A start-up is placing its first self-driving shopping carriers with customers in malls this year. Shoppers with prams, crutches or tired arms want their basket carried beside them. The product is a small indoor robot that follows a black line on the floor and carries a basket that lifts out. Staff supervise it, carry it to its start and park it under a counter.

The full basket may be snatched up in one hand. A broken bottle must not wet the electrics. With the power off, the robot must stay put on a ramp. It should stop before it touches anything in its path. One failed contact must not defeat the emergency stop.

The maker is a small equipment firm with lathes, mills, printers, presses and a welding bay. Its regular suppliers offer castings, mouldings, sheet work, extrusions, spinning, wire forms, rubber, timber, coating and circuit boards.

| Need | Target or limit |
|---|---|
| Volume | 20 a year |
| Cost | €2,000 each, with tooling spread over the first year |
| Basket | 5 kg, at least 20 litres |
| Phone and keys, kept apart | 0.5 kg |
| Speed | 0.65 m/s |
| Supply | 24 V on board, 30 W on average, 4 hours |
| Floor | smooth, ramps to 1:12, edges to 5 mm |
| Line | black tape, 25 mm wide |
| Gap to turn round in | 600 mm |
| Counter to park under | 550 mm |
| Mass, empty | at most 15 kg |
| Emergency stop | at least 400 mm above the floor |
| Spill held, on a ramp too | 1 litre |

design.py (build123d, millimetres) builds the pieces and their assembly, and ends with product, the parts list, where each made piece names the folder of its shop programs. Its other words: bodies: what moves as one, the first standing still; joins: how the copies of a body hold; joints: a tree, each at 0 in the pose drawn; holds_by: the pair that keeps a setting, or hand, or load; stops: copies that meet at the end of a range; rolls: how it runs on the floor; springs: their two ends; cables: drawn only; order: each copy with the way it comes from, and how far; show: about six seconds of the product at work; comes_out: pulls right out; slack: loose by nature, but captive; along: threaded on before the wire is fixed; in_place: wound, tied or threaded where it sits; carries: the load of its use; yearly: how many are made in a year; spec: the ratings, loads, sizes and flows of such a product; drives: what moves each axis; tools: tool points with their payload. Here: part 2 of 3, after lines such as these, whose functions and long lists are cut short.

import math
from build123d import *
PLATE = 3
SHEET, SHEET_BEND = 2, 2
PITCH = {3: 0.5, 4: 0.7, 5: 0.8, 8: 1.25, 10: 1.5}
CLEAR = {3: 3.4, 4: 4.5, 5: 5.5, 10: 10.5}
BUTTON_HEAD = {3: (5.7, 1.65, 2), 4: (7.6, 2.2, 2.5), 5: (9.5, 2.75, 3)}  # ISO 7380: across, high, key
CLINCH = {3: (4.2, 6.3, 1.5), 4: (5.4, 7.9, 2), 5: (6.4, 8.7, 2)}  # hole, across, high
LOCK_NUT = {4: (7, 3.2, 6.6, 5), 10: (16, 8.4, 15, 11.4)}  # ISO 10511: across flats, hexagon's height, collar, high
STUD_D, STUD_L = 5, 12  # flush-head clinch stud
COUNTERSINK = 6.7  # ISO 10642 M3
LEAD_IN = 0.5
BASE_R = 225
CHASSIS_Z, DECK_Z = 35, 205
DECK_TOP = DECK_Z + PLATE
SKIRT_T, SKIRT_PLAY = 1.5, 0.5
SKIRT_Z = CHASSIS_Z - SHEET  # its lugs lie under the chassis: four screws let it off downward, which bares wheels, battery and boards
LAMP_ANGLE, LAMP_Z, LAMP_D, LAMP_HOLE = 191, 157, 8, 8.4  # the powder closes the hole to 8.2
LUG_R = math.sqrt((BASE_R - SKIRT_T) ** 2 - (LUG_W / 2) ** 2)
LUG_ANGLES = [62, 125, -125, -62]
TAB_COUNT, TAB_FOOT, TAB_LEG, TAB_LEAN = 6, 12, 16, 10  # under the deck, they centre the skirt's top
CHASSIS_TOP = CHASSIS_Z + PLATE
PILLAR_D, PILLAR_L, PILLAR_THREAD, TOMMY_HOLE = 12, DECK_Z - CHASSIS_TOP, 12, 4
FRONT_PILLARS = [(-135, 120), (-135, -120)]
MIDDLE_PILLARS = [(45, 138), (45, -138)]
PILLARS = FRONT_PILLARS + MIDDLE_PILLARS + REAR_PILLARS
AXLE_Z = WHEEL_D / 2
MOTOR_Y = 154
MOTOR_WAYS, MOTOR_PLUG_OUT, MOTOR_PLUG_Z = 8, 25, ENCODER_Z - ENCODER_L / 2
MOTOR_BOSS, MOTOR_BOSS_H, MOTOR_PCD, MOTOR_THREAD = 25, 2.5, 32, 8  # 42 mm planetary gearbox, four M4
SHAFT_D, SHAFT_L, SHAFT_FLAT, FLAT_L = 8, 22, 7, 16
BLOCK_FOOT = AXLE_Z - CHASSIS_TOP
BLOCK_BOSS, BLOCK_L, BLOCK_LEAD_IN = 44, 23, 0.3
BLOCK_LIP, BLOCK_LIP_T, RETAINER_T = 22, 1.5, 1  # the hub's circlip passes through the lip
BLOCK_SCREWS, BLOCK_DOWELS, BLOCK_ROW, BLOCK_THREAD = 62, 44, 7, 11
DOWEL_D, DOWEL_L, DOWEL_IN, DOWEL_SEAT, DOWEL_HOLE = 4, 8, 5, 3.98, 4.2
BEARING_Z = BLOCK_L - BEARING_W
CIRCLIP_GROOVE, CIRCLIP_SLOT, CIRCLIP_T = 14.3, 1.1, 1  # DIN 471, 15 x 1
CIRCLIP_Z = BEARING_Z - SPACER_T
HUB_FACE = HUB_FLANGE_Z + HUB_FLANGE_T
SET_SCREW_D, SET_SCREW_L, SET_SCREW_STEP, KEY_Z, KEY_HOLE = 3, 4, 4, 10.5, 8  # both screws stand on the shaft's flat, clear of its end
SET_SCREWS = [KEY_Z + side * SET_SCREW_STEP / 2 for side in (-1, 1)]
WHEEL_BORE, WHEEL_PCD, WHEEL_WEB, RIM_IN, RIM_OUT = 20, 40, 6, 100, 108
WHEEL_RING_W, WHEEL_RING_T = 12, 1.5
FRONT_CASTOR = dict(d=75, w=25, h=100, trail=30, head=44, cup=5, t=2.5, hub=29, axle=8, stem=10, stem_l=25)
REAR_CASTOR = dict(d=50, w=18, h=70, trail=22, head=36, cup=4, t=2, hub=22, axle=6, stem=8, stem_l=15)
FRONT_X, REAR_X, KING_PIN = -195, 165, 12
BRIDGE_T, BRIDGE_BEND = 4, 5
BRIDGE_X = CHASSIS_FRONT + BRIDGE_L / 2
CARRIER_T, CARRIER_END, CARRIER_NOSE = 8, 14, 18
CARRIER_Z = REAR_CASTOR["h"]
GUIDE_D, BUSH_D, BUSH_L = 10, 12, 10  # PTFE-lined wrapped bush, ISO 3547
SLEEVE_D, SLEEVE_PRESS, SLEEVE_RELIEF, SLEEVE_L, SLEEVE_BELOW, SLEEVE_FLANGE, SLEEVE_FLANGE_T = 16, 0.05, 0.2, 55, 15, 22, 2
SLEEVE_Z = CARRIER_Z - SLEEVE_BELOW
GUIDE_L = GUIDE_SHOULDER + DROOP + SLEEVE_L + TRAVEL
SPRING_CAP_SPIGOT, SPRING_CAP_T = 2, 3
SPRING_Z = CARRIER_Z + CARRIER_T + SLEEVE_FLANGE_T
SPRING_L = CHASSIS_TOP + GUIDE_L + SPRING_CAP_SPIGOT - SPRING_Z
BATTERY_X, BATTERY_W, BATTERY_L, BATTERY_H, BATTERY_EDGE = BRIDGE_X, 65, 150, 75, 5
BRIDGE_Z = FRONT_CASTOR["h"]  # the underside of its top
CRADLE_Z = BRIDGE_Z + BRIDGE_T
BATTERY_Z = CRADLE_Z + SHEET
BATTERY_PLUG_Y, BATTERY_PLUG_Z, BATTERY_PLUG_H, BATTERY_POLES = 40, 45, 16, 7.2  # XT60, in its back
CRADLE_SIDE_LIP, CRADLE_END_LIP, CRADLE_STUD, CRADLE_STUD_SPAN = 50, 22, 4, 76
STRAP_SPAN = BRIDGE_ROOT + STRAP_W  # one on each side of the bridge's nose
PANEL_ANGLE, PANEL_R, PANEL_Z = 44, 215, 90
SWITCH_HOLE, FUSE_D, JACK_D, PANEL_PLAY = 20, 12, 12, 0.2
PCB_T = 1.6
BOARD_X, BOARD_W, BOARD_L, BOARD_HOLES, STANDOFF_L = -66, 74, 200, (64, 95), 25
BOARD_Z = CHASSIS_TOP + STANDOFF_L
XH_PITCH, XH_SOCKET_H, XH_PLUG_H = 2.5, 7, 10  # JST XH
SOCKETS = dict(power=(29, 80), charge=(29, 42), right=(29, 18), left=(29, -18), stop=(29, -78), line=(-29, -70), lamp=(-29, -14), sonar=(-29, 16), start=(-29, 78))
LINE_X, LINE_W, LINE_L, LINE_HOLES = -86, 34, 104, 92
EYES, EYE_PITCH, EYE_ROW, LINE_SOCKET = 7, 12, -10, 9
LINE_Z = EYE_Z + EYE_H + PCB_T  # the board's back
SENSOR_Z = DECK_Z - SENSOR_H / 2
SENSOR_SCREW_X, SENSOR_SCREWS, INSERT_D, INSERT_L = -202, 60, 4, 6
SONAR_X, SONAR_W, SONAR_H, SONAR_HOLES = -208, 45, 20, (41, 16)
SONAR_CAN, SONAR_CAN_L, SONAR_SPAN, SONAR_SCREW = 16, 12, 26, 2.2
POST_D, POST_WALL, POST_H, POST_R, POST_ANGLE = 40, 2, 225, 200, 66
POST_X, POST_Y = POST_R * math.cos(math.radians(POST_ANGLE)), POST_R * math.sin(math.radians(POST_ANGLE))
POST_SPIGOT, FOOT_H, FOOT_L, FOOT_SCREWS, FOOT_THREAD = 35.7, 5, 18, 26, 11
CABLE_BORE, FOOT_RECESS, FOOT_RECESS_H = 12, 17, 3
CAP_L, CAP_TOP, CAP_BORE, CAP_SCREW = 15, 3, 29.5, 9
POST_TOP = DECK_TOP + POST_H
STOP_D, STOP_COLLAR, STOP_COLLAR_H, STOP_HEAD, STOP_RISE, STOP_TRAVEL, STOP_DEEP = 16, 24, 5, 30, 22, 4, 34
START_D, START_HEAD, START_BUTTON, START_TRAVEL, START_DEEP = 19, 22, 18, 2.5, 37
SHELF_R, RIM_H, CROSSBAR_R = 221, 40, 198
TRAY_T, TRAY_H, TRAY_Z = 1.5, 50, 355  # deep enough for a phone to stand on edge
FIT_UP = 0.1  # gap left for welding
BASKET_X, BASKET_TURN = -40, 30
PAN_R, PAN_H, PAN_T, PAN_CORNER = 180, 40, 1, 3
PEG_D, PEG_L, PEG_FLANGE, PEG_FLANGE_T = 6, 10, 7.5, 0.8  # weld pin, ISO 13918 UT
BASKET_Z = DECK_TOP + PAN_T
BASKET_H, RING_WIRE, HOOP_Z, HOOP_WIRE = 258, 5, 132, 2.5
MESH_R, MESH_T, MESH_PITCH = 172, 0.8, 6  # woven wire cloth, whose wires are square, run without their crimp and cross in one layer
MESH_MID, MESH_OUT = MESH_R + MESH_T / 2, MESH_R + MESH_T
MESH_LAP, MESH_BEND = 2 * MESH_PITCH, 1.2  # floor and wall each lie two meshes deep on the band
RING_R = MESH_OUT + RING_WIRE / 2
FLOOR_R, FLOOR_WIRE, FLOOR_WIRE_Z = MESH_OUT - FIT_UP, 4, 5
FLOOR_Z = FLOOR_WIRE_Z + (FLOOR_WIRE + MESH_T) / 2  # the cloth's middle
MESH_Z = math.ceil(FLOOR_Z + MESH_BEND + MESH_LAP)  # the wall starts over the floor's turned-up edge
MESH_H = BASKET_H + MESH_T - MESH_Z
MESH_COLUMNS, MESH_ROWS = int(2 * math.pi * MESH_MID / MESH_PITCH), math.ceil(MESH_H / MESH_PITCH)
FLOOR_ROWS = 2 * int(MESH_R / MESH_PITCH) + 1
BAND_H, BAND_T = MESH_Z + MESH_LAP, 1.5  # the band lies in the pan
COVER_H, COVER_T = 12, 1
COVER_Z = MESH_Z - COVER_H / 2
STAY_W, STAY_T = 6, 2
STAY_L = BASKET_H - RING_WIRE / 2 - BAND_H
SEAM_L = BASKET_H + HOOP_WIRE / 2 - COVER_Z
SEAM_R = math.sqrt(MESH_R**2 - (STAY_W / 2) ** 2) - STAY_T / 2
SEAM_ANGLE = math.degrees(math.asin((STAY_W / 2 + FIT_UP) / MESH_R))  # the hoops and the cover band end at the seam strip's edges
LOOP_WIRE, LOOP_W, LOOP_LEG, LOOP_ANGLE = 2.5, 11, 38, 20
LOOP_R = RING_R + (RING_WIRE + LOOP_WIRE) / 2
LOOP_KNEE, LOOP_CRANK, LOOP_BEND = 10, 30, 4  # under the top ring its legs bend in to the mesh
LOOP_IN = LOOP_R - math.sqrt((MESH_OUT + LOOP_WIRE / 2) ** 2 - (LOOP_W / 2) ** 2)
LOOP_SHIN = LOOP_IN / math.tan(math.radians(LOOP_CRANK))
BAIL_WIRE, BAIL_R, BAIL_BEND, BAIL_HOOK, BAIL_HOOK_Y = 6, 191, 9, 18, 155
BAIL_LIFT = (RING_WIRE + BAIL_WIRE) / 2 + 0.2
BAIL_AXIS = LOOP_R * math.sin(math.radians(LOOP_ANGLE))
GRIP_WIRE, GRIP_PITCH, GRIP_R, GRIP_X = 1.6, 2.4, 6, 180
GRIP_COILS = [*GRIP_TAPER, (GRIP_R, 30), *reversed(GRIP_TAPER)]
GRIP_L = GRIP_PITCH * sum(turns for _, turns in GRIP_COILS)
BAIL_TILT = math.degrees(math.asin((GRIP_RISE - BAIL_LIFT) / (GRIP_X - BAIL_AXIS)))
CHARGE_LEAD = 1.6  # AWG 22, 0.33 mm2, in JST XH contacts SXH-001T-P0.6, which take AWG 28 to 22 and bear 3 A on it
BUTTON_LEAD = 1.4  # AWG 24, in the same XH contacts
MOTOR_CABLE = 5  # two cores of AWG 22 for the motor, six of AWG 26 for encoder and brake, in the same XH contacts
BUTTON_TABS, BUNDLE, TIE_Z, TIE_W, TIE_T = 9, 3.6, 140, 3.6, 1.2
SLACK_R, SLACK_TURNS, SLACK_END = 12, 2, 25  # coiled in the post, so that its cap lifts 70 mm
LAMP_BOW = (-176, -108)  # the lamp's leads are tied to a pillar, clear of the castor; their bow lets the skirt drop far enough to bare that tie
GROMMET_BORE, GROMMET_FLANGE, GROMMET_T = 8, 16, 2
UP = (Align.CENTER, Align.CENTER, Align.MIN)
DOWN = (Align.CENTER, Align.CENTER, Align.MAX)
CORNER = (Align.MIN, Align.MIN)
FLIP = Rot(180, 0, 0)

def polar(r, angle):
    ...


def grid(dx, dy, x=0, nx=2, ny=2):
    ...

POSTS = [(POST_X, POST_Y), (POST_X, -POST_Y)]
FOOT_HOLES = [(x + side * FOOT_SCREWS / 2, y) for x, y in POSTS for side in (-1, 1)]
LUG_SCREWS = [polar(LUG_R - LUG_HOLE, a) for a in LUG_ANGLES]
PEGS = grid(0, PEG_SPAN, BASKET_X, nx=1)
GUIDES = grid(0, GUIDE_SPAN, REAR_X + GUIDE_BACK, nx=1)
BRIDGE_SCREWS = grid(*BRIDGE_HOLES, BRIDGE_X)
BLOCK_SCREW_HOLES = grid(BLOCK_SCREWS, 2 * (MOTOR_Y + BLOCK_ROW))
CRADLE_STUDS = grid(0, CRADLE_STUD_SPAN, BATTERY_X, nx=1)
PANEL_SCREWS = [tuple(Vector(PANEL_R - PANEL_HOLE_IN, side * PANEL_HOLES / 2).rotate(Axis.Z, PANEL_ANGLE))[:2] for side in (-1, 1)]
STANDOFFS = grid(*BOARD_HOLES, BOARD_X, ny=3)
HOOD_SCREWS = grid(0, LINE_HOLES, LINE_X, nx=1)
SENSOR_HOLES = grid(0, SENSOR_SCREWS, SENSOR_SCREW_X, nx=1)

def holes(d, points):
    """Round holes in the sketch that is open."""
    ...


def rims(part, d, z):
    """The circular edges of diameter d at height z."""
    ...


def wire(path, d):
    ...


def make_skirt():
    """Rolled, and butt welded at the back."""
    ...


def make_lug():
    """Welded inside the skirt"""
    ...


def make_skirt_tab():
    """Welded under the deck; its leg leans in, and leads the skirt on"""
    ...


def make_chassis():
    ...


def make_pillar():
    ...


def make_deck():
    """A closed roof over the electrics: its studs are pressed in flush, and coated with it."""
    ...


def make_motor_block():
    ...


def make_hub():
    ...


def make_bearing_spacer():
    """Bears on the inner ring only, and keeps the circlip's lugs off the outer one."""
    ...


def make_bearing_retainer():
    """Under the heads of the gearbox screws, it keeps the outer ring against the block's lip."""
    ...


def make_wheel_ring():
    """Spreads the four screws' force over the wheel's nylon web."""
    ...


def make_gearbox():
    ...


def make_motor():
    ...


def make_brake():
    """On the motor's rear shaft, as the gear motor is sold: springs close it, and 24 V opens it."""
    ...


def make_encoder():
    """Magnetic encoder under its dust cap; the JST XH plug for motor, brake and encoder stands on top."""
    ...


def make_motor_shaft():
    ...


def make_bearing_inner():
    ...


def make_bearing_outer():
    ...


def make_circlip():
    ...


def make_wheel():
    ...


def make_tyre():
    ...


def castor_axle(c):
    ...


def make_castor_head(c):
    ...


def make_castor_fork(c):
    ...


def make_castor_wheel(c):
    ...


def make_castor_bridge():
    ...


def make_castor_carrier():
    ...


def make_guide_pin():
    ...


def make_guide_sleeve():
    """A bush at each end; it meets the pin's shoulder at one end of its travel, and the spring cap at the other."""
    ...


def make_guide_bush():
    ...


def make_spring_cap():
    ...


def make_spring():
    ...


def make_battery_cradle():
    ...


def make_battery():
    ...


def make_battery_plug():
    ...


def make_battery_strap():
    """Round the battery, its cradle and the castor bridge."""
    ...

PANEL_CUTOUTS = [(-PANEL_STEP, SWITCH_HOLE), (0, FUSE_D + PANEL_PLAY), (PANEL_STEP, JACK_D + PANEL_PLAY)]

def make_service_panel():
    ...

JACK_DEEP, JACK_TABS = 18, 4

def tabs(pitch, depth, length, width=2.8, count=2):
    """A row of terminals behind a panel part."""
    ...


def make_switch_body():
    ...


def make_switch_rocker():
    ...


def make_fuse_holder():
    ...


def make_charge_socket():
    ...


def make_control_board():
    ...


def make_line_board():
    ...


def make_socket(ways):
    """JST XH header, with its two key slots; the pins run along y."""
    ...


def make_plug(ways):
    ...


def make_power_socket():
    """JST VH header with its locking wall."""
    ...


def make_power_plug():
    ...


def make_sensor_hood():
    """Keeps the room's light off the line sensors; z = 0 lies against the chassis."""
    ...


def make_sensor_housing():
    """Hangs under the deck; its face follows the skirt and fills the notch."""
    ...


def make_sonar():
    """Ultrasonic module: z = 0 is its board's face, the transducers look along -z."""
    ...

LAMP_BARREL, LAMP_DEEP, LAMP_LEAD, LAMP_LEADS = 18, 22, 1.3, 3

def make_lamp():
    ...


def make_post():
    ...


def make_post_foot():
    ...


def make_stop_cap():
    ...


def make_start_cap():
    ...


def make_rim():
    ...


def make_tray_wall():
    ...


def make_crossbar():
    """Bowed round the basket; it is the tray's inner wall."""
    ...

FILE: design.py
def make_tray_floor():
    with BuildPart() as floor:
        with BuildSketch() as plan:
            Circle(SHELF_R - SHEET - FIT_UP)
            holes(2 * (CROSSBAR_R + SHEET + FIT_UP), [(BASKET_X, 0)])
            holes(POST_D + 2 * FIT_UP, POSTS)
        with BuildSketch() as crescent:
            add(plan.faces().sort_by(Axis.X)[-1])
            fillet(crescent.vertices().filter_by(lambda v: abs(v.Y) > 1), SHEET / 2)
        extrude(crescent.sketch, TRAY_T)
    return floor.part


def make_stop_body():
    with BuildPart() as body:
        Cylinder(STOP_COLLAR / 2, STOP_COLLAR_H, align=UP)
        fillet(body.edges().group_by(Axis.Z)[-1], 1.2)
        Cylinder(STOP_D / 2, 10, align=DOWN)
        with Locations((0, 0, STOP_COLLAR_H)):
            Cylinder(0.41 * STOP_D + 0.15, 2 * STOP_TRAVEL + 2, mode=Mode.SUBTRACT)
    return body.part


def make_stop_head():
    height = STOP_RISE - STOP_COLLAR_H - STOP_TRAVEL
    with BuildPart() as head:
        with Locations((0, 0, STOP_RISE)):
            Cylinder(STOP_HEAD / 2, height, align=DOWN)
        fillet(head.edges().group_by(Axis.Z)[-1], 0.75 * height)
        fillet(head.edges().group_by(Axis.Z)[0], 2)
        with Locations((0, 0, STOP_COLLAR_H - 0.8)):
            Cylinder(0.41 * STOP_D, height, align=UP)
    return head.part


def make_stop_contacts():
    with BuildPart() as contacts:
        with Locations((0, 0, -10)):
            Box(18, 18, STOP_DEEP - 16, align=DOWN)
        fillet(contacts.edges().filter_by(Axis.Z), 2)
        with GridLocations(0, BUTTON_TABS, 1, 2):
            tabs(BUTTON_TABS, STOP_DEEP, 6)
    return contacts.part


def make_start_body():
    with BuildPart() as body:
        Cylinder(START_HEAD / 2, 2, align=UP)
        chamfer(body.edges().group_by(Axis.Z)[-1], 0.8)
        Cylinder(START_D / 2, 16, align=DOWN)
        Cylinder(START_D / 2 - 1, START_DEEP - 7, align=DOWN)
        tabs(BUTTON_TABS, START_DEEP, 7)
        with Locations((0, 0, -0.5 - START_TRAVEL)):
            Cylinder(START_BUTTON / 2 - 1.9, 9, align=UP, mode=Mode.SUBTRACT)
    return body.part


def make_start_button():
    with BuildPart() as button:
        with Locations((0, 0, -0.5)):
            Cylinder(START_BUTTON / 2 - 2, 2.8, align=UP)
        fillet(button.edges().group_by(Axis.Z)[-1], 0.3)
    return button.part


# ---------------------------------------------------------------- pan and basket


def make_pan():
    """It has no hole, and lifts off the deck to be emptied."""
    with BuildPart() as pan:
        Cylinder(PAN_R + PAN_T, PAN_H, align=UP)
        fillet(pan.edges().group_by(Axis.Z)[0], PAN_CORNER + PAN_T)
        offset(amount=-PAN_T, openings=pan.faces().sort_by(Axis.Z)[-1])
    return pan.part


def make_pan_peg():
    with BuildPart() as peg:
        Cylinder(PEG_D / 2, PEG_L, align=DOWN)
        chamfer(rims(peg, PEG_D, -PEG_L), LEAD_IN)
        Cylinder(PEG_FLANGE / 2, PEG_FLANGE_T, align=DOWN)
    return peg.part


def make_band():
    with BuildPart() as band:
        Cylinder(MESH_OUT + BAND_T, BAND_H, align=UP)
        Hole(MESH_OUT)
    return band.part


def make_cover_band():
    """Sprung in over the cut edges of floor and wall"""
    with BuildPart() as cover:
        with BuildSketch(Plane.XZ.rotated((0, 0, SEAM_ANGLE))):
            with Locations((MESH_R - COVER_T, 0)):
                Rectangle(COVER_T, COVER_H, align=CORNER)
        revolve(axis=Axis.Z, revolution_arc=360 - 2 * SEAM_ANGLE)
    return cover.part


def floor_rod(start):
    with BuildPart() as rod:
        with BuildSketch(Plane.YZ.offset(start)):
            Circle(FLOOR_WIRE / 2)
        extrude(amount=FLOOR_R - start)
    return rod.part


def make_floor_wire():
    """Runs right across, under the mesh."""
    return floor_rod(-FLOOR_R)


def make_floor_spoke():
    """Butts on the floor wire's middle, and makes a cross of it."""
    return floor_rod(FLOOR_WIRE / 2)


def make_mesh_floor():
    """One round of cloth. It lies on the floor cross, and its edge is turned up over a former to lap the band."""
    with BuildPart(Plane.XY.offset(-MESH_T / 2)) as warp:
        Cylinder(MESH_OUT, MESH_T / 2 + MESH_BEND + MESH_LAP, align=UP)
        fillet(warp.edges().sort_by(Axis.Z)[0], MESH_BEND + MESH_T / 2)
        offset(amount=-MESH_T, openings=warp.faces().sort_by(Axis.Z)[-1])
        with BuildSketch(), GridLocations(0, MESH_PITCH, 1, FLOOR_ROWS):
            Rectangle(2 * RING_R, MESH_T)
        extrude(amount=BAND_H, both=True, mode=Mode.INTERSECT)
    return Part([Rot(0, 0, turn) * each for turn in (0, 90) for each in warp.solids()])


def make_mesh_wall():
    """One length of cloth, wrapped once round. At the seam the wires of both ends lie side by side over a stay's whole width."""
    lap, lean = math.degrees(STAY_W / 2 / MESH_MID), math.degrees(MESH_T / 4 / MESH_MID)
    with BuildPart() as weft:
        Box(MESH_T, MESH_T, MESH_H, align=UP)
    with BuildLine() as wrap:
        for side in (-1, 1):
            half = CenterArc((0, 0), MESH_MID, 180, side * (180 + lap), mode=Mode.PRIVATE)
            add(half.rotate(Axis((-MESH_MID, 0, 0), (0, 1, 0)), side * lean))
    with BuildPart() as warp:
        with BuildSketch(Plane.XZ), Locations((-MESH_MID, 0)):
            Rectangle(MESH_T, MESH_T)
        sweep(path=wrap.wire())
    rows = [Pos(0, 0, z) * warp.solid() for z, _ in grid(MESH_PITCH, 0, MESH_H / 2, MESH_ROWS, 1)]
    return Part(rows + [place * weft.solid() for place in PolarLocations(MESH_MID, MESH_COLUMNS, 180 / MESH_COLUMNS)])


def make_seam_strip():
    """Covers the wall's seam from inside, and clamps both ends of the cloth to a stay"""
    with BuildPart() as strip:
        Box(STAY_T, STAY_W, SEAM_L, align=UP)
    return strip.part


def make_stay():
    with BuildPart() as stay:
        Box(STAY_T, STAY_W, STAY_L, align=UP)
    return stay.part


def make_top_ring():
    with BuildPart() as ring:
        Torus(RING_R, RING_WIRE / 2)
    return ring.part


def make_hoop():
    """One stiffens the wall's middle; the other shuts the cloth's cut edge in against the top ring."""
    with BuildPart() as hoop:
        with BuildSketch(Plane.XZ.rotated((0, 0, SEAM_ANGLE))):
            with Locations((MESH_R - HOOP_WIRE / 2, 0)):
                Circle(HOOP_WIRE / 2)
        revolve(axis=Axis.Z, revolution_arc=360 - 2 * SEAM_ANGLE)
    return hoop.part


def loop_path():
    with BuildLine() as path:
        for y in (-LOOP_W / 2, LOOP_W / 2):
            FilletPolyline((-LOOP_IN, y, -LOOP_LEG), (-LOOP_IN, y, -LOOP_KNEE - LOOP_SHIN), (0, y, -LOOP_KNEE), (0, y, 0), radius=LOOP_BEND)
        ThreePointArc((0, -LOOP_W / 2, 0), (0, 0, LOOP_W / 2), (0, LOOP_W / 2, 0))
    return path.wire()


def make_loop():
    """The eye that a bail hangs in."""
    return wire(loop_path(), LOOP_WIRE)


def bail_path():
    corner, kink = ((x, math.sqrt(BAIL_R**2 - x**2)) for x in (BAIL_AXIS, GRIP_X))
    with BuildLine() as path:
        Polyline((BAIL_AXIS + BAIL_HOOK, BAIL_HOOK_Y), (BAIL_AXIS, BAIL_HOOK_Y), corner)
        RadiusArc(corner, kink, BAIL_R)
        mirror(about=Plane.XZ)
        Line(kink, (GRIP_X, -kink[1]))
    folded = path.wire()
    return folded.fillet_2d(BAIL_BEND, [v for v in folded.vertices() if abs(v.X - BAIL_AXIS - BAIL_HOOK) > 1])


def make_bail():
    with BuildPart() as bail:
        add(wire(bail_path(), BAIL_WIRE))
        chamfer([e for end in bail.faces().filter_by(GeomType.PLANE) for e in end.edges()], LEAD_IN)
    return bail.part


def make_grip():
    """A barrel coil, whose end turns are pinched tight on the bail."""
    points, centre, angle, last = [], 0, 0, GRIP_COILS[0][0]
    for r, turns in GRIP_COILS:
        centre += (last - r) * math.cos(math.radians(angle))
        points += [(centre + polar(r, a)[0], polar(r, a)[1], GRIP_PITCH * a / 360) for a in range(angle + 45 * bool(points), angle + int(360 * turns) + 1, 45)]
        angle, last = angle + int(360 * turns), r
    with BuildPart() as grip:
        with BuildLine() as path:
            coil = Spline(*points)
        with BuildSketch(Plane(coil @ 0, z_dir=coil % 0)):
            Circle(GRIP_WIRE / 2)
        sweep(path=path.line, is_frenet=True)
    return grip.part


# ---------------------------------------------------------------- standard parts


def hexagon_socket(key, top, depth):
    with BuildSketch(Plane.XY.offset(top), mode=Mode.PRIVATE) as socket:
        RegularPolygon(key / 2, 6, major_radius=False)
    extrude(socket.sketch, -depth, mode=Mode.SUBTRACT)


def make_screw(d, length):
    across, high, key = BUTTON_HEAD[d]
    with BuildPart() as screw:
        with BuildSketch(Plane.XZ):
            with BuildLine():
                Polyline((0.2 * across, high), (0, high), (0, -length), (0.38 * d, -length), (d / 2, 0.12 * d - length), (d / 2, 0), (across / 2, 0), (across / 2, 0.15 * high))
                RadiusArc((across / 2, 0.15 * high), (0.2 * across, high), -0.6 * across)
            make_face()
        revolve(axis=Axis.Z)
        hexagon_socket(key, high, 0.6 * high)
    return screw.part


def make_countersunk_screw():
    with BuildPart() as screw:
        Cone(3 / 2, COUNTERSINK / 2, (COUNTERSINK - 3) / 2, align=DOWN)
        Cylinder(3 / 2, 8, align=DOWN)
        hexagon_socket(2, 0, 1.3)
    return screw.part


def make_set_screw():
    with BuildPart() as screw:
        Cylinder(SET_SCREW_D / 2, SET_SCREW_L, align=DOWN)
        chamfer(screw.edges().group_by(Axis.Z)[0], 0.12 * SET_SCREW_D)
        hexagon_socket(SET_SCREW_D / 2, 0, 1.6)
    return screw.part


def make_tapping_screw():
    with BuildPart() as screw:
        Cylinder(4.2 / 2, 1.8, align=UP)
        fillet(screw.edges().group_by(Axis.Z)[-1], 0.8)
        Cylinder(SONAR_SCREW / 2, 4.7, align=DOWN)
        with Locations((0, 0, -4.7)):
            Cone(0.2, SONAR_SCREW / 2, 1.8, align=DOWN)
        with Locations((0, 0, 1.8)), PolarLocations(0, 2, angular_range=180):
            Box(2.2, 0.5, 1.6, mode=Mode.SUBTRACT)
    return screw.part


def make_nut(d, flats, height):
    with BuildPart() as nut:
        with BuildSketch():
            RegularPolygon(flats / 2, 6, major_radius=False)
            Circle(d / 2, mode=Mode.SUBTRACT)
        extrude(amount=height)
    return nut.part


def make_lock_nut(d):
    flats, hexagon, collar, high = LOCK_NUT[d]
    with BuildPart() as nut:
        add(make_nut(d, flats, hexagon))
        Cylinder(collar / 2, high, align=UP)
        fillet(nut.edges().group_by(Axis.Z)[-1], 0.11 * d)
        Hole(d / 2)
    return nut.part


def make_washer():
    with BuildPart() as washer:
        Cylinder(20 / 2, 2, align=UP)
        Hole(CLEAR[10] / 2)
    return washer.part


def make_clinch_nut(d):
    hole, across, high = CLINCH[d]
    with BuildPart() as nut:
        Cylinder(across / 2, high, align=UP)
        Cylinder(hole / 2, 0.9, align=DOWN)
        Hole(d / 2)
    return nut.part


def make_stud(d):
    with BuildPart() as stud:
        Cylinder(d / 2, STUD_L, align=UP)
        chamfer(rims(stud, d, STUD_L), 0.12 * d)
    return stud.part


def make_insert():
    with BuildPart() as insert:
        Cylinder(INSERT_D / 2, INSERT_L, align=DOWN)
        Hole(3 / 2)
    return insert.part


def make_dowel():
    with BuildPart() as dowel:
        Cylinder(DOWEL_D / 2, DOWEL_L, align=UP)
        chamfer(dowel.edges().filter_by(GeomType.CIRCLE), 0.4)
    return dowel.part


def make_standoff():
    with BuildPart() as standoff:
        with BuildSketch():
            RegularPolygon(5.5 / 2, 6, major_radius=False, rotation=30)
        extrude(amount=STANDOFF_L)
        with Locations(Pos(0, 0, STANDOFF_L), FLIP):
            Cylinder(3 / 2, 8, align=DOWN, mode=Mode.SUBTRACT)
    return standoff.part


def make_grommet():
    """The deck sits in its groove."""
    with BuildPart() as grommet:
        with Locations((0, 0, GROMMET_T / 2), (0, 0, -PLATE - GROMMET_T / 2)):
            Cylinder(GROMMET_FLANGE / 2, GROMMET_T)
        fillet(grommet.edges().filter_by(GeomType.CIRCLE), 0.4 * GROMMET_T)
        Cylinder(CABLE_BORE / 2, PLATE, align=DOWN)
        Hole(GROMMET_BORE / 2)
        fillet(rims(grommet, GROMMET_BORE, GROMMET_T) + rims(grommet, GROMMET_BORE, -PLATE - GROMMET_T), 0.2 * GROMMET_T)
    return grommet.part


TIE_REACH = (PILLAR_D + BUNDLE) / 2


def make_cable_tie():
    """Round a pillar and the leads beside it."""
    with BuildPart() as tie:
        with BuildSketch() as loop:
            with BuildLine():
                lean = math.degrees(math.acos((PILLAR_D - BUNDLE) / 2 / TIE_REACH))
                large = CenterArc((0, 0), PILLAR_D / 2, lean, 360 - 2 * lean)
                small = CenterArc((TIE_REACH, 0), BUNDLE / 2, -lean, 2 * lean)
                Line(large @ 1, small @ 0)
                Line(small @ 1, large @ 0)
            inside = make_face()
            offset(amount=TIE_T)
            add(inside, mode=Mode.SUBTRACT)
        extrude(amount=TIE_W / 2, both=True)
        with Locations((-PILLAR_D / 2 - 3, 0, 0)):
            Box(5, 6, TIE_W + 2.4)  # ratchet head
    return tie.part


# ---------------------------------------------------------------- where the groups stand

DRIVES = [Rot(0, 0, a) * Pos(0, MOTOR_Y, AXLE_Z) * Rot(-90, 0, 0) for a in (0, 180)]  # right, left
FRONT = Pos(FRONT_X, 0, FRONT_CASTOR["h"])
REAR = Pos(REAR_X, 0, CARRIER_Z)
LUGS = [Rot(0, 0, a) * Pos(LUG_R, 0, SKIRT_Z) for a in LUG_ANGLES]
TABS = [Rot(0, 0, (k + 0.5) * 360 / TAB_COUNT) * Pos(LUG_R - SKIRT_PLAY, 0, DECK_Z) * FLIP for k in range(TAB_COUNT)]
PANEL = Rot(0, 0, PANEL_ANGLE) * Pos(PANEL_R, 0, CHASSIS_TOP)
SWITCH, FUSE, JACK = (PANEL * Pos(0, y, PANEL_Z - CHASSIS_TOP) * Rot(0, 90, 0) for y, _ in PANEL_CUTOUTS)
BATTERY_PLUG = Pos(BATTERY_X + BATTERY_W / 2, BATTERY_PLUG_Y, BATTERY_Z + BATTERY_PLUG_Z) * Rot(0, 90, 0)
ON_BOARD = {name: Pos(BOARD_X + x, y, BOARD_Z + PCB_T) for name, (x, y) in SOCKETS.items()}
ON_LINE_BOARD = Pos(LINE_X + LINE_SOCKET, 0, LINE_Z)
SONAR = Location(Plane.YZ.offset(SONAR_X)) * Pos(0, SENSOR_Z)
LAMP = Rot(0, 0, LAMP_ANGLE) * Pos(BASE_R, 0, LAMP_Z) * Rot(0, 90, 0)
LAMP_TIE = Pos(*FRONT_PILLARS[1], TIE_Z) * Rot(0, 0, 90)
START, STOP = (Pos(x, y, POST_TOP) for x, y in POSTS)
BASKET = Pos(BASKET_X, 0, BASKET_Z) * Rot(0, 0, BASKET_TURN)
QUARTERS = [BASKET * Rot(0, 0, a) for a in range(0, 360, 90)]
BAIL_SEATS = [place * Pos(0, 0, BASKET_H + BAIL_LIFT) for place in QUARTERS[1::2]]
BAILS = [place * Pos(BAIL_AXIS, 0) * Rot(0, -BAIL_TILT, 0) * Pos(-BAIL_AXIS, 0) for place in BAIL_SEATS]
LOOPS = [place * Rot(0, 0, side * (90 - LOOP_ANGLE)) * Pos(LOOP_R, 0, 1) for place in BAIL_SEATS for side in (-1, 1)]


def from_above(points, z):
    return [Pos(x, y, z) for x, y in points]


def from_below(points, z=CHASSIS_Z):
    return [Pos(x, y, z) * FLIP for x, y in points]


if __name__ == "__main__":
    lug, tab, pillar, post, foot = make_lug(), make_skirt_tab(), make_pillar(), make_post(), make_post_foot()
    block, hub, gearbox, motor, brake, encoder, shaft = make_motor_block(), make_hub(), make_gearbox(), make_motor(), make_brake(), make_encoder(), make_motor_shaft()
    inner, outer, spacer, retainer, circlip = make_bearing_inner(), make_bearing_outer(), make_bearing_spacer(), make_bearing_retainer(), make_circlip()
    wheel, tyre, wheel_ring = make_wheel(), make_tyre(), make_wheel_ring()
    pin, sleeve, bush, spring, spring_cap = make_guide_pin(), make_guide_sleeve(), make_guide_bush(), make_spring(), make_spring_cap()
    spoke, stay, loop, bail, grip = make_floor_spoke(), make_stay(), make_loop(), make_bail(), make_grip()
    hoop, peg, stud, cradle_stud, cradle_nut = make_hoop(), make_pan_peg(), make_stud(STUD_D), make_stud(CRADLE_STUD), make_lock_nut(CRADLE_STUD)
    strap, tie, grommet, standoff, dowel, insert = make_battery_strap(), make_cable_tie(), make_grommet(), make_standoff(), make_dowel(), make_insert()
    set_screw, countersunk, tapping, panel_nut = make_set_screw(), make_countersunk_screw(), make_tapping_screw(), make_nut(12, 14, 4.3)
    screw = {size: make_screw(*size) for size in ((3, 6), (3, 8), (3, 25), (4, 8), (4, 12), (4, 30), (5, 10), (5, 12))}
    clinch = {d: make_clinch_nut(d) for d in CLINCH}
    socket, plug = ({ways: make(ways) for ways in (2, 3, 4, 5, MOTOR_WAYS, 9)} for make in (make_socket, make_plug))
    two_way = [ON_BOARD[name] for name in ("start", "lamp")]
    eight_way = [ON_BOARD["right"], ON_BOARD["left"]]
    nine_way = [ON_BOARD["line"], ON_LINE_BOARD]
    assembly = Compound(children=[
        Pos(0, 0, CHASSIS_Z) * make_chassis(),  # Chassis-1
        Pos(0, 0, SKIRT_Z) * make_skirt(),  # Skirt-1
        *[place * lug for place in LUGS],  # Lug
        *[place * pillar for place in from_above(PILLARS, CHASSIS_TOP)],  # Pillar
        Pos(0, 0, DECK_Z) * make_deck(),  # Deck-1
        *[place * tab for place in TABS],  # Skirt tab
        *[place * stud for place in from_below(PILLARS, DECK_TOP)],  # Deck stud
        *[place * block for place in DRIVES],  # Motor block
        *[place * Pos(x, BLOCK_FOOT - DOWEL_IN, BLOCK_ROW) * Rot(-90, 0, 0) * dowel for place in DRIVES for x in (-BLOCK_DOWELS / 2, BLOCK_DOWELS / 2)],  # Dowel
        *[place * gearbox for place in DRIVES],  # Gearbox
        *[place * motor for place in DRIVES],  # Motor
        *[place * brake for place in DRIVES],  # Brake
        *[place * encoder for place in DRIVES],  # Encoder
        *[place * shaft for place in DRIVES],  # Motor shaft
        *[place * Pos(0, 0, BEARING_Z) * outer for place in DRIVES],  # Bearing outer ring
        *[place * Pos(0, 0, BEARING_Z) * inner for place in DRIVES],  # Bearing inner ring
        *[place * Pos(0, 0, CIRCLIP_Z) * spacer for place in DRIVES],  # Bearing spacer
        *[place * Pos(0, 0, BLOCK_L) * retainer for place in DRIVES],  # Bearing retainer
        *[place * Pos(0, 0, CIRCLIP_Z - CIRCLIP_T) * circlip for place in DRIVES],  # Circlip
        *[place * hub for place in DRIVES],  # Hub
        *[place * Pos(0, SHAFT_D / 2 - SHAFT_FLAT - SET_SCREW_L, z) * Rot(90, 0, 0) * set_screw for place in DRIVES for z in SET_SCREWS],  # Set screw
        *[place * wheel for place in DRIVES],  # Wheel
        *[place * tyre for place in DRIVES],  # Tyre
        *[place * Pos(0, 0, HUB_FACE + WHEEL_WEB) * wheel_ring for place in DRIVES],  # Wheel ring
        *[place * Pos(*polar(MOTOR_PCD / 2, a), BLOCK_L + RETAINER_T) * screw[4, 30] for place in DRIVES for a in range(45, 360, 90)],  # Gearbox screw
        *[place * Pos(*polar(WHEEL_PCD / 2, a), HUB_FACE + WHEEL_WEB + WHEEL_RING_T) * screw[4, 12] for place in DRIVES for a in range(0, 360, 90)],  # Wheel screw
        Pos(BRIDGE_X, 0, CHASSIS_TOP) * make_castor_bridge(),  # Castor bridge-1
        FRONT * make_castor_head(FRONT_CASTOR),  # Front castor head-1
        FRONT * make_castor_fork(FRONT_CASTOR),  # Front castor fork-1
        FRONT * make_castor_wheel(FRONT_CASTOR),  # Front castor wheel-1
        FRONT * Pos(0, 0, BRIDGE_T) * make_washer(),  # Castor washer-1
        FRONT * Pos(0, 0, BRIDGE_T + 2) * make_lock_nut(FRONT_CASTOR["stem"]),  # Front castor nut-1
        REAR * make_castor_carrier(),  # Castor carrier-1
        REAR * make_castor_head(REAR_CASTOR),  # Rear castor head-1
        REAR * make_castor_fork(REAR_CASTOR),  # Rear castor fork-1
        REAR * make_castor_wheel(REAR_CASTOR),  # Rear castor wheel-1
        REAR * Pos(0, 0, CARRIER_T) * make_nut(8, 13, 4),  # Rear castor nut-1
        *[place * pin for place in from_above(GUIDES, CHASSIS_TOP)],  # Guide pin
        *[place * sleeve for place in from_above(GUIDES, SLEEVE_Z)],  # Guide sleeve
        *[place * bush for z in (0, SLEEVE_L - BUSH_L) for place in from_above(GUIDES, SLEEVE_Z + z)],  # Guide bush
        *[place * spring for place in from_above(GUIDES, SPRING_Z)],  # Spring
        *[place * spring_cap for place in from_above(GUIDES, CHASSIS_TOP + GUIDE_L)],  # Spring cap
        *[place * screw[4, 12] for place in from_above(GUIDES, SPRING_Z + SPRING_L + SPRING_CAP_T)],  # Spring cap screw
        Pos(BATTERY_X, 0, CRADLE_Z) * make_battery_cradle(),  # Battery cradle-1
        *[place * cradle_stud for place in from_below(CRADLE_STUDS, BATTERY_Z)],  # Cradle stud
        *[place * cradle_nut for place in from_below(CRADLE_STUDS, BRIDGE_Z)],  # Cradle nut
        Pos(BATTERY_X, 0, BATTERY_Z) * make_battery(),  # Battery-1
        BATTERY_PLUG * make_battery_plug(),  # Battery plug-1

        *[place * strap for place in from_above(grid(0, STRAP_SPAN, BATTERY_X, nx=1), BRIDGE_Z)],  # Battery strap
        PANEL * make_service_panel(),  # Service panel-1
        SWITCH * make_switch_body(),  # Main switch-1
        SWITCH * make_switch_rocker(),  # Main switch rocker-1
        FUSE * make_fuse_holder(),  # Fuse holder-1
        JACK * make_charge_socket(),  # Charge socket-1
        *[place * Pos(0, 0, -SHEET) * FLIP * panel_nut for place in (FUSE, JACK)],  # Panel nut
        *[place * standoff for place in from_above(STANDOFFS, CHASSIS_TOP)],  # Standoff
        Pos(BOARD_X, 0, BOARD_Z) * make_control_board(),  # Control board-1
        ON_BOARD["power"] * make_power_socket(),  # Power socket-1
        ON_BOARD["power"] * make_power_plug(),  # Power plug-1
        *[place * socket[2] for place in two_way],  # Two-way socket
        *[place * plug[2] for place in two_way],  # Two-way plug
        ON_BOARD["charge"] * socket[3],  # Three-way socket-1
        ON_BOARD["charge"] * plug[3],  # Three-way plug-1
        ON_BOARD["sonar"] * socket[4],  # Four-way socket-1
        ON_BOARD["sonar"] * plug[4],  # Four-way plug-1
        ON_BOARD["stop"] * socket[5],  # Five-way socket-1
        ON_BOARD["stop"] * plug[5],  # Five-way plug-1
        *[place * socket[MOTOR_WAYS] for place in eight_way],  # Eight-way socket
        *[place * plug[MOTOR_WAYS] for place in eight_way],  # Eight-way plug
        *[place * socket[9] for place in nine_way],  # Nine-way socket
        *[place * plug[9] for place in nine_way],  # Nine-way plug
        Pos(LINE_X, 0, CHASSIS_Z) * make_sensor_hood(),  # Sensor hood-1
        Pos(LINE_X, 0, LINE_Z) * FLIP * make_line_board(),  # Line sensor board-1
        Pos(0, 0, SENSOR_Z) * make_sensor_housing(),  # Sensor housing-1
        SONAR * make_sonar(),  # Ultrasonic sensor-1
        *[SONAR * Pos(x, y, PCB_T) * tapping for x, y in grid(*SONAR_HOLES)],  # Sensor screw
        *[place * insert for place in from_above(SENSOR_HOLES, DECK_Z)],  # Insert
        *[place * countersunk for place in from_above(SENSOR_HOLES, DECK_TOP)],  # Housing screw
        LAMP * make_lamp(),  # Status lamp-1
        LAMP * Pos(0, 0, -SKIRT_T - 0.07) * FLIP * make_nut(LAMP_D, 10, 2),  # Lamp nut-1
        *[place * foot for place in from_above(POSTS, DECK_TOP)],  # Post foot
        *[place * post for place in from_above(POSTS, DECK_TOP + FOOT_H)],  # Post
        Pos(0, 0, DECK_TOP) * make_rim(),  # Rim-1
        Pos(0, 0, TRAY_Z) * make_tray_wall(),  # Tray wall-1
        Pos(BASKET_X, 0, TRAY_Z) * make_crossbar(),  # Crossbar-1
        Pos(0, 0, TRAY_Z) * make_tray_floor(),  # Tray floor-1
        START * make_start_cap(),  # Start cap-1
        START * make_start_body(),  # Start switch-1
        START * make_start_button(),  # Start button-1
        START * Pos(0, 0, -CAP_TOP) * FLIP * make_nut(START_D, 22, 3),  # Start switch nut-1
        STOP * make_stop_cap(),  # Stop cap-1
        STOP * make_stop_body(),  # Stop switch-1
        STOP * make_stop_head(),  # Stop button-1
        STOP * Pos(0, 0, -CAP_TOP) * FLIP * make_nut(STOP_D, 19, 3),  # Stop switch nut-1
        STOP * make_stop_contacts(),  # Stop contacts-1
        *[place * Pos(POST_D / 2, 0, -CAP_SCREW) * Rot(0, 90, 0) * screw[3, 6] for place in (START, STOP)],  # Cap screw
        Pos(BASKET_X, 0, DECK_TOP) * make_pan(),  # Pan-1
        *[place * peg for place in from_above(PEGS, DECK_TOP)],  # Pan peg
        BASKET * make_band(),  # Basket band-1
        BASKET * Pos(0, 0, FLOOR_WIRE_Z) * make_floor_wire(),  # Floor wire-1
        *[place * Pos(0, 0, FLOOR_WIRE_Z) * spoke for place in QUARTERS[1::2]],  # Floor spoke
        BASKET * Pos(0, 0, FLOOR_Z) * make_mesh_floor(),  # Mesh floor-1
        BASKET * Pos(0, 0, MESH_Z) * make_mesh_wall(),  # Mesh wall-1
        BASKET * Pos(0, 0, COVER_Z) * make_cover_band(),  # Cover band-1
        BASKET * Pos(SEAM_R, 0, COVER_Z) * make_seam_strip(),  # Seam strip-1
        *[place * Pos(MESH_OUT + STAY_T / 2, 0, BAND_H) * stay for place in QUARTERS],  # Stay
        *[BASKET * Pos(0, 0, z) * hoop for z in (HOOP_Z, BASKET_H)],  # Hoop
        BASKET * Pos(0, 0, BASKET_H) * make_top_ring(),  # Top ring-1
        *[place * loop for place in LOOPS],  # Loop
        *[place * bail for place in BAILS],  # Bail
        *[place * Pos(GRIP_X, GRIP_L / 2, 0) * Rot(90, 0, 0) * grip for place in BAILS],  # Grip
        *[place * tie for place in [*from_above(MIDDLE_PILLARS, TIE_Z), LAMP_TIE]],  # Cable tie
        *[place * grommet for place in from_above(POSTS, DECK_TOP)],  # Grommet
        *[place * clinch[4] for place in from_above(LUG_SCREWS, CHASSIS_TOP)],  # Lug nut
        *[place * clinch[4] for place in from_above(PANEL_SCREWS, CHASSIS_TOP + SHEET)],  # Bracket nut
        *[place * clinch[5] for place in from_above(BRIDGE_SCREWS, CHASSIS_TOP + BRIDGE_T)],  # Bridge nut
        *[place * clinch[3] for place in from_above(HOOD_SCREWS, CHASSIS_TOP)],  # Hood nut
        *[place * screw[5, 12] for place in from_below(BLOCK_SCREW_HOLES + GUIDES + PILLARS)],  # Chassis screw
        *[place * screw[5, 10] for place in from_below(BRIDGE_SCREWS)],  # Bridge screw
        *[place * screw[4, 8] for place in from_below(PANEL_SCREWS)],  # Bracket screw
        *[place * screw[4, 8] for place in from_below(LUG_SCREWS, SKIRT_Z)],  # Lug screw
        *[place * screw[3, 8] for place in from_below(STANDOFFS) + from_above(STANDOFFS, BOARD_Z + PCB_T)],  # Board screw
        *[place * screw[3, 25] for place in from_below(HOOD_SCREWS, LINE_Z - PCB_T)],  # Hood screw
        *[place * screw[5, 12] for place in from_below(FOOT_HOLES, DECK_Z)],  # Post screw
    ])


def copies(name, first, last=None):
    """Pin-1 to Pin-n, or Pin-first to Pin-last."""
    return [f"{name}-{k}" for k in (range(first, last + 1) if last else range(1, first + 1))]


def made(name, material, finish):
    return {name: {"folder": name.lower().replace(" ", "_"), "material": material, "finish": finish}}


def bought(sold_as, material, finish, grams, *threads, **more):
    return {"bought": sold_as, "material": material, "finish": finish, "grams": grams, **({"threads": list(threads)} if threads else {}), **more}


def thread(male, d, pitch, z0, z1, at=(0, 0)):
    return {"male": male, "d": d, "pitch": pitch, "from": [*at, z0], "to": [*at, z1]}


def point(place, *at):
    return [round(v, 2) for v in (place * Pos(*at)).position]


def way(place, *direction):
    return [round(v, 4) for v in (place * Pos(*direction)).position - place.position]


def cable(d, finish, *through):
    return {"d": d, "finish": finish, "through": [["base", list(at), list(direction)] for at, direction in through]}


def leaves(place, x=0, y=0, z=XH_PLUG_H):
    """A cable's first point, on a plug (z > 0) or on a tab behind a panel (z < 0)."""
    return point(place, x, y, z), way(place, 0, 0, math.copysign(1, z))


def reaches(place, x=0, y=0, z=XH_PLUG_H):
    return point(place, x, y, z), way(place, 0, 0, -math.copysign(1, z))


def coil(place, r, phase, quarters, drop, sense=1):
    """Points of a slack coil that winds down about a place's z, by drop in each quarter turn."""
    return [(point(place, *polar(r, phase + sense * 90 * k), -k * drop), way(place, *polar(1, phase + sense * 90 * (k + 1)), -2 * drop / math.pi / r)) for k in range(quarters + 1)]


def button_lead(top, tab_r, deep, side, socket, phase, pin):
    """From the tab at an angle, down the post, wound with its fellows, past the tie on the pillar beside it, and over the motor to the pin so many pitches from its plug's middle."""
    (x, y), plug = polar((BUNDLE - BUTTON_LEAD) / 2, phase), ON_BOARD[socket]
    high, low, quarters = POST_TOP - deep - SLACK_END, DECK_TOP + FOOT_L + SLACK_END, 4 * SLACK_TURNS
    slack = coil(top * Pos(0, 0, high - POST_TOP), SLACK_R, phase, quarters, (high - low) / quarters)
    through_deck = [((POST_X + x, side * POST_Y + y, z), BELOW) for z in (DECK_TOP + FOOT_L, DECK_Z - 2 * GROMMET_T)]
    tied = [((MIDDLE_PILLARS[0][0] + TIE_REACH + x, side * MIDDLE_PILLARS[0][1] + y, TIE_Z + dz), BELOW) for dz in (6, -6)]
    return cable(BUTTON_LEAD, "black plastic", leaves(top, *polar(tab_r, phase), -deep), *slack, *through_deck, *tied, ((52 + 2 * x, side * 120, 110 - 2 * side * y), (-1, -0.6 * side, -0.2)),
                 (point(plug, 22, side * 12 + pin * XH_PITCH, 36 - 2 * side * y), (-1, -0.5 * side, -0.2)), reaches(plug, y=pin * XH_PITCH))


def lamp_lead(pin):
    plug = ON_BOARD["lamp"] * Pos(0, pin * XH_PITCH / 2)
    return cable(LAMP_LEAD, "red plastic" if pin > 0 else "black plastic", leaves(LAMP, -pin * LAMP_LEADS / 2, z=-LAMP_DEEP),
                 ((-184, -60, LAMP_Z - 2 + pin * LAMP_LEADS / 2), (0, -1, -0.1)),
                 ((*LAMP_BOW, LAMP_Z + pin * LAMP_LEADS / 2), (1, -0.8, 0)),
                 *[(point(LAMP_TIE, TIE_REACH, -pin, dz), BELOW) for dz in (TIE_W, -TIE_W)],
                 ((-116, -96, 120 + pin), (0.7, 0.7, 0)), ((-95, -45, 116 + pin), (0, 1, -0.25)), (point(plug, 0, 0, 22), BELOW), reaches(plug))


def charge_lead(finish, tab, pin):
    """From a tab of the charge socket, over the motor, to a pin of its plug."""
    plug = ON_BOARD["charge"] * Pos(0, pin * XH_PITCH)
    return cable(CHARGE_LEAD, finish, leaves(JACK, tab * JACK_TABS, z=-JACK_DEEP), ((90 - 2 * pin, 116 + 2 * pin, 112 - 2 * tab), (-0.6, -0.7, 0.45)),
                 ((45, 68 + 3 * pin, 130), (-0.85, -0.5, 0)), (point(plug, 16, 2, 42), (-0.8, -0.15, -0.55)), reaches(plug))


def motor_cable(drive, socket):
    """Arches from the plug on the encoder to its plug on the board."""
    start, end = leaves(drive * Pos(0, 0, MOTOR_PLUG_Z) * Rot(90, 0, 0), z=MOTOR_PLUG_OUT), reaches(ON_BOARD[socket])
    (x0, y0, z), (x1, y1, _) = start[0], end[0]
    return cable(MOTOR_CABLE, "black rubber", start, (((x0 + x1) / 2, (y0 + y1) / 2, z + (x0 - x1) / 2), (-1, (y1 - y0) / (x0 - x1), 0)), ((x1, y1, z), BELOW), end)


def castor_joints(name, place, c, on):
    return [{"name": f"{name} swivel", "type": "hinge", "on": on, "moves": f"{name} fork", "at": point(place, 0, 0, 0), "axis": [0, 0, 1]},
            {"name": f"{name} castor", "type": "hinge", "on": f"{name} fork", "moves": f"{name} roller", "at": point(place * castor_axle(c), 0, 0, 0), "axis": [0, -1, 0]}]


def put(names, direction=(0, 0, 1), travel=60):
    return {"put": names if isinstance(names, list) else [names], "from": list(direction), "travel": travel}


def drive_steps(k, side):
    out, back = (0, side, 0), (0, -side, 0)
    return {"group": f"drive {k}", "steps": [
        {"group": f"hub {k}", "steps": [
            {"put": [f"Hub-{k}"]},
            put(f"Bearing retainer-{k}", back, 25),
            put([f"Bearing outer ring-{k}", f"Bearing inner ring-{k}"], back, 25),
            put(f"Bearing spacer-{k}", back, 20),
            put(f"Circlip-{k}", back, 20)]},
        {"put": [f"Motor block-{k}"]},
        put(copies("Dowel", 2 * k - 1, 2 * k), BELOW, 15),
        put(f"@hub {k}", out, 30),
        put([f"{name}-{k}" for name in ("Gearbox", "Motor", "Brake", "Encoder", "Motor shaft")], back, 30),
        put(copies("Gearbox screw", 4 * k - 3, 4 * k), out, 50),
        put(copies("Set screw", 2 * k - 1, 2 * k), travel=30),
        put([f"Wheel-{k}", f"Tyre-{k}"], out, 40),
        put(f"Wheel ring-{k}", out, 15),
        put(copies("Wheel screw", 4 * k - 3, 4 * k), out, 25)]}


def bail_steps(k):
    """The loops are hung over the bail before they are welded to the basket."""
    return {"group": f"bail {k}", "steps": [
        {"put": [f"Bail-{k}"]},
        {"put": [f"Grip-{k}"], "along": f"Bail-{k}"},
        *[{"put": [f"Loop-{n}"], "path": [[0, 0, LOOP_KNEE - 1], way(LOOPS[n - 1], LOOP_IN, 0, LOOP_SHIN), [0, 0, LOOP_LEG]]} for n in (2 * k - 1, 2 * k)]]}


BELOW = (0, 0, -1)
SHEET_AL, BAR_AL, TUBE_AL, STAINLESS = "aluminium 5052-H32", "aluminium 6061-T6", "aluminium 6063-T6", "stainless steel 304"
BLACK, GREEN = "#16181c paint", "#25803f paint"
GEAR_MOTOR = "brushed planetary gear motor 42 mm, 24 V 30 W, 51:1, 110 rpm, 2.7 N m at 2.8 A, with spring-applied brake 0.05 N m 24 V 2.4 W and two-channel Hall encoder"
DRIVE_WHEEL = "drive wheel 125 x 30, polyurethane on nylon, bore 20, four holes on 40"
CASTOR_75 = "swivel castor, stem or bolt hole 75 x 25, M10 x 25, 60 kg"
CASTOR_50 = "swivel castor, stem or bolt hole 50 x 18, M8 x 15, 40 kg"
PACK = "lithium iron phosphate battery pack 24 V 6 Ah with protection board, thermistor and XT60 plug"
ROCKER = "round rocker switch, hole 20, on-off, 10 A 250 V"
E_STOP = "emergency stop button for a 16 mm hole, low 30 mm head on a yellow collar, twist release, 2 NC, 3 A"
PUSH_BUTTON = "panel push button 19 mm, momentary, flush, 5 A"
PILOT_LAMP = "panel indicator lamp 8 mm, LED, 24 V DC, green"
WIRE_CLOTH = f"woven wire cloth, stainless 304, wire {MESH_T}, pitch {MESH_PITCH}, cut to size"
PEAK_TORQUE = 2.8
CONNECTORS = {"Two-way": (2, 2), "Three-way": (3, 1), "Four-way": (4, 1), "Five-way": (5, 1), "Eight-way": (MOTOR_WAYS, 2), "Nine-way": (9, 2)}  # ways, copies
BOARD_CONNECTORS = [(name, k) for name, (_, count) in CONNECTORS.items() for k in range(1, count + 1) if (name, k) != ("Nine-way", 2)]
# The pillars, and the gearbox, set, wheel, spring cap, chassis, bridge and post screws, go in with medium-strength thread locker.
SCREWS = {"Gearbox screw": "M4x30", "Wheel screw": "M4x12", "Spring cap screw": "M4x12", "Cap screw": "M3x6", "Chassis screw": "M5x12", "Bridge screw": "M5x10",
          "Bracket screw": "M4x8", "Lug screw": "M4x8", "Board screw": "M3x8", "Hood screw": "M3x25", "Post screw": "M5x12"}
FLOOR_CROSS, CLOTH = ["Floor wire-1", *copies("Floor spoke", 2)], ["Mesh floor-1", "Mesh wall-1"]
PANEL_OUT, PANEL_IN, LAMP_OUT, LAMP_IN = way(FUSE, 0, 0, 1), way(FUSE, 0, 0, -1), way(LAMP, 0, 0, 1), way(LAMP, 0, 0, -1)

product = {
    "name": "Line-following shopping basket robot",
    "yearly": 20,
    "pieces": {
        **made("Chassis", SHEET_AL, "aluminium"),
        **made("Skirt", SHEET_AL, GREEN),
        **made("Lug", SHEET_AL, GREEN),
        **made("Pillar", BAR_AL, "aluminium"),
        **made("Deck", SHEET_AL, BLACK),
        **made("Skirt tab", SHEET_AL, BLACK),
        **made("Motor block", BAR_AL, "aluminium"),
        **made("Hub", "stainless steel 303", "stainless steel"),
        **made("Bearing spacer", "stainless steel 303", "stainless steel"),
        **made("Bearing retainer", STAINLESS, "stainless steel"),
        **made("Wheel ring", STAINLESS, "stainless steel"),
        **made("Castor bridge", SHEET_AL, "aluminium"),
        **made("Castor carrier", BAR_AL, "aluminium"),
        **made("Guide pin", "stainless steel 303", "stainless steel"),
        **made("Guide sleeve", BAR_AL, "aluminium"),
        **made("Spring", "spring steel", "steel"),
        **made("Spring cap", BAR_AL, "aluminium"),
        **made("Battery cradle", SHEET_AL, "aluminium"),
        **made("Service panel", SHEET_AL, BLACK),
        **made("Control board", "FR4", "green"),
        **made("Line sensor board", "FR4", "green"),
        **made("Sensor hood", "PA12", "black plastic"),
        **made("Sensor housing", "PA12", "#3c3d42 plastic"),
        **made("Post foot", BAR_AL, BLACK),
        **made("Post", TUBE_AL, BLACK),
        **made("Rim", SHEET_AL, BLACK),
        **made("Tray wall", SHEET_AL, BLACK),
        **made("Crossbar", SHEET_AL, BLACK),
        **made("Tray floor", SHEET_AL, BLACK),
        **made("Start cap", BAR_AL, BLACK),
        **made("Stop cap", BAR_AL, BLACK),
        **{name: piece for each in ("Pan", "Basket band", "Cover band", "Floor wire", "Floor spoke", "Stay", "Seam strip", "Hoop", "Top ring", "Loop", "Bail", "Grip")
           for name, piece in made(each, STAINLESS, "stainless steel").items()},
        "Mesh wall": bought(f"{WIRE_CLOTH}: 1090 x 238", STAINLESS, "stainless steel", 343),
        "Mesh floor": bought(f"{WIRE_CLOTH}: round of 370", STAINLESS, "stainless steel", 140),
        "Pan peg": bought("weld pin ISO 13918 UT 6 x 10, stainless A2", STAINLESS, "stainless steel", 2.3),
        "Guide bush": bought("wrapped composite bush 10 x 12 x 10", "mild steel strip with sintered bronze and PTFE lining", "tin-plated steel", 2.6),
        "Gearbox": bought(GEAR_MOTOR, "steel and zinc", "steel", 350, *[thread(False, 4, PITCH[4], 0, -MOTOR_THREAD, polar(MOTOR_PCD / 2, a)) for a in range(45, 360, 90)]),
        "Motor": bought(GEAR_MOTOR, "zinc steel", "grey zinc steel", 337),
        "Brake": bought(GEAR_MOTOR, "zinc steel", "zinc steel", 95),
        "Encoder": bought(GEAR_MOTOR, "pa6", "black plastic", 15),
        "Motor shaft": bought(GEAR_MOTOR, "steel C45", "steel", 12),
        "Bearing outer ring": {"bought": "BEARING 6802"},
        "Bearing inner ring": {"bought": "BEARING 6802"},
        "Circlip": bought("shaft circlip DIN 471 15 x 1, groove 14.3 x 1.1", "spring steel", "blackened spring steel", 0.7),
        "Wheel": bought(DRIVE_WHEEL, "pa6", "black plastic", 85),
        "Tyre": bought(DRIVE_WHEEL, "polyurethane", "#2b2b2b rubber", 105),
        "Front castor head": bought(CASTOR_75, "zinc steel", "zinc steel", 63, thread(True, 10, PITCH[10], 0, FRONT_CASTOR["stem_l"])),
        "Front castor fork": bought(CASTOR_75, "zinc steel", "zinc steel", 118),
        "Front castor wheel": bought(CASTOR_75, "rubber", "#333333 rubber", 101),
        "Rear castor head": bought(CASTOR_50, "zinc steel", "zinc steel", 34, thread(True, 8, PITCH[8], 0, REAR_CASTOR["stem_l"])),
        "Rear castor fork": bought(CASTOR_50, "zinc steel", "zinc steel", 57),
        "Rear castor wheel": bought(CASTOR_50, "rubber", "#333333 rubber", 32),
        "Battery": bought(PACK, "cells in PVC sleeve", "blue plastic", 1400),
        "Battery plug": bought(PACK, "pa6", "yellow plastic", 7),  # the harness's half, which pulls out of the pack
        "Battery strap": bought("hook-and-loop strap 20 x 400", "fabric", "black fabric", 8),
        "Main switch": bought(ROCKER, "pa6", "black plastic", 4),
        "Main switch rocker": bought(ROCKER, "pc", "black plastic", 2),
        "Fuse holder": bought("panel fuse holder 5 x 20, M12, with fuse 10 A", "pa6", "black plastic", 7, thread(True, FUSE_D, 1, 0, -12)),
        "Charge socket": bought("DC charge socket 5.5 x 2.5 with M12 neck and switch contact, 30 V 5 A", "pa6, glass-filled", "black plastic", 3, thread(True, JACK_D, 1, 0, 4 - JACK_DEEP)),
        "Panel nut": bought("panel nut M12x1, 14 across flats", "brass, nickel-plated", "nickel", 1.5, thread(False, 12, 1, 0, 4.3)),
        "Standoff": bought("hexagon standoff M3 x 25, female-female, 5.5 across flats, brass", "brass", "brass", 4.6,
                           thread(False, 3, PITCH[3], 0, 8), thread(False, 3, PITCH[3], STANDOFF_L, STANDOFF_L - 8)),
        "Power socket": bought("connector JST VH, 3-way, 10 A", "pa6", "white plastic", 1),
        "Power plug": bought("connector JST VH, 3-way, 10 A", "pa6", "white plastic", 1.2),
        **{f"{name} {half}": bought(f"connector JST XH, {ways}-way, 3 A", "pa6", "white plastic", 0.12 * ways) for name, (ways, _) in CONNECTORS.items() for half in ("socket", "plug")},
        "Ultrasonic sensor": bought("ultrasonic range sensor module 45 x 20, 40 kHz, 3.3 V, 20 to 4000 mm", "FR4 and aluminium", "#55565a plastic", 9),
        "Status lamp": bought(PILOT_LAMP, "pc", "#7fe08a plastic", 2, thread(True, LAMP_D, 0.75, 0, 2 - LAMP_BARREL)),
        "Lamp nut": bought("panel nut M8x0.75, 10 across flats", "brass, nickel-plated", "nickel", 0.6, thread(False, LAMP_D, 0.75, 0, 2)),
        "Start switch": bought(PUSH_BUTTON, STAINLESS, "stainless steel", 22, thread(True, START_D, 1, 0, -16)),
        "Start button": bought(PUSH_BUTTON, "pc", "#4f9a6e plastic", 1),
        "Start switch nut": bought("panel nut M19x1, 22 across flats", "brass, nickel-plated", "nickel", 4, thread(False, START_D, 1, 0, 3)),
        "Stop switch": bought(E_STOP, "pa6", "#e0a81e plastic", 5, thread(True, STOP_D, 1, 0, -10)),
        "Stop button": bought(E_STOP, "pa6", "#cf2530 plastic", 6),
        "Stop switch nut": bought(E_STOP, "pa6", "grey plastic", 1.5, thread(False, STOP_D, 1, 0, 3)),
        "Stop contacts": bought(E_STOP, "pa6", "grey plastic", 5),
        "Cable tie": bought("nylon cable tie, 3.6 wide", "pa66", "black plastic", 0.5, flexible=True),
        "Grommet": bought("rubber grommet for a 12 mm hole, 12 x 8, 3 mm panel", "rubber", "black rubber", 1, flexible=True),
        "Deck stud": {"bought": f"STUD M{STUD_D}x{STUD_L}", "finish": BLACK},
        "Cradle stud": {"bought": f"STUD M{CRADLE_STUD}x{STUD_L}"},
        "Cradle nut": {"bought": f"ISO10511 M{CRADLE_STUD}"},
        "Dowel": {"bought": "ISO2338 4x8"},
        "Set screw": {"bought": "ISO4026 M3x4"},
        "Castor washer": {"bought": "ISO7089 M10"},
        "Front castor nut": {"bought": "ISO10511 M10"},
        "Rear castor nut": {"bought": "ISO4035 M8"},
        "Sensor screw": {"bought": "TAPPING 2.2x6.5"},
        "Insert": {"bought": "INSERT M3x6"},
        "Housing screw": {"bought": "ISO10642 M3x8"},
        **{name: {"bought": f"CLINCH M{d}"} for name, d in (("Lug nut", 4), ("Bracket nut", 4), ("Bridge nut", 5), ("Hood nut", 3))},
        **{name: {"bought": f"ISO7380 {size}", "finish": "blackened steel"} for name, size in SCREWS.items()},
    },
    "bodies": {
        "base": ["Chassis-1"],
        **{f"{name} wheel": [f"{piece}-{k}" for piece in ("Motor shaft", "Hub", "Bearing inner ring", "Bearing spacer", "Circlip", "Wheel", "Tyre", "Wheel ring")]
           + copies("Set screw", 2 * k - 1, 2 * k) + copies("Wheel screw", 4 * k - 3, 4 * k) for k, name in ((1, "right"), (2, "left"))},
        "front fork": ["Front castor fork-1"],
        "front roller": ["Front castor wheel-1"],
        "carrier": ["Castor carrier-1", *copies("Guide sleeve", 2), *copies("Guide bush", 4), "Rear castor head-1", "Rear castor nut-1"],
        "rear fork": ["Rear castor fork-1"],
        "rear roller": ["Rear castor wheel-1"],
        "basket": ["Basket band-1", "Cover band-1", "Seam strip-1", *CLOTH, *copies("Hoop", 2), "Top ring-1", *FLOOR_CROSS, *copies("Stay", 4), *copies("Loop", 4)],
        "right bail": ["Bail-1", "Grip-1"],
        "left bail": ["Bail-2", "Grip-2"],
        "stop button": ["Stop button-1"],
        "start button": ["Start button-1"],
        "rocker": ["Main switch rocker-1"],
    },
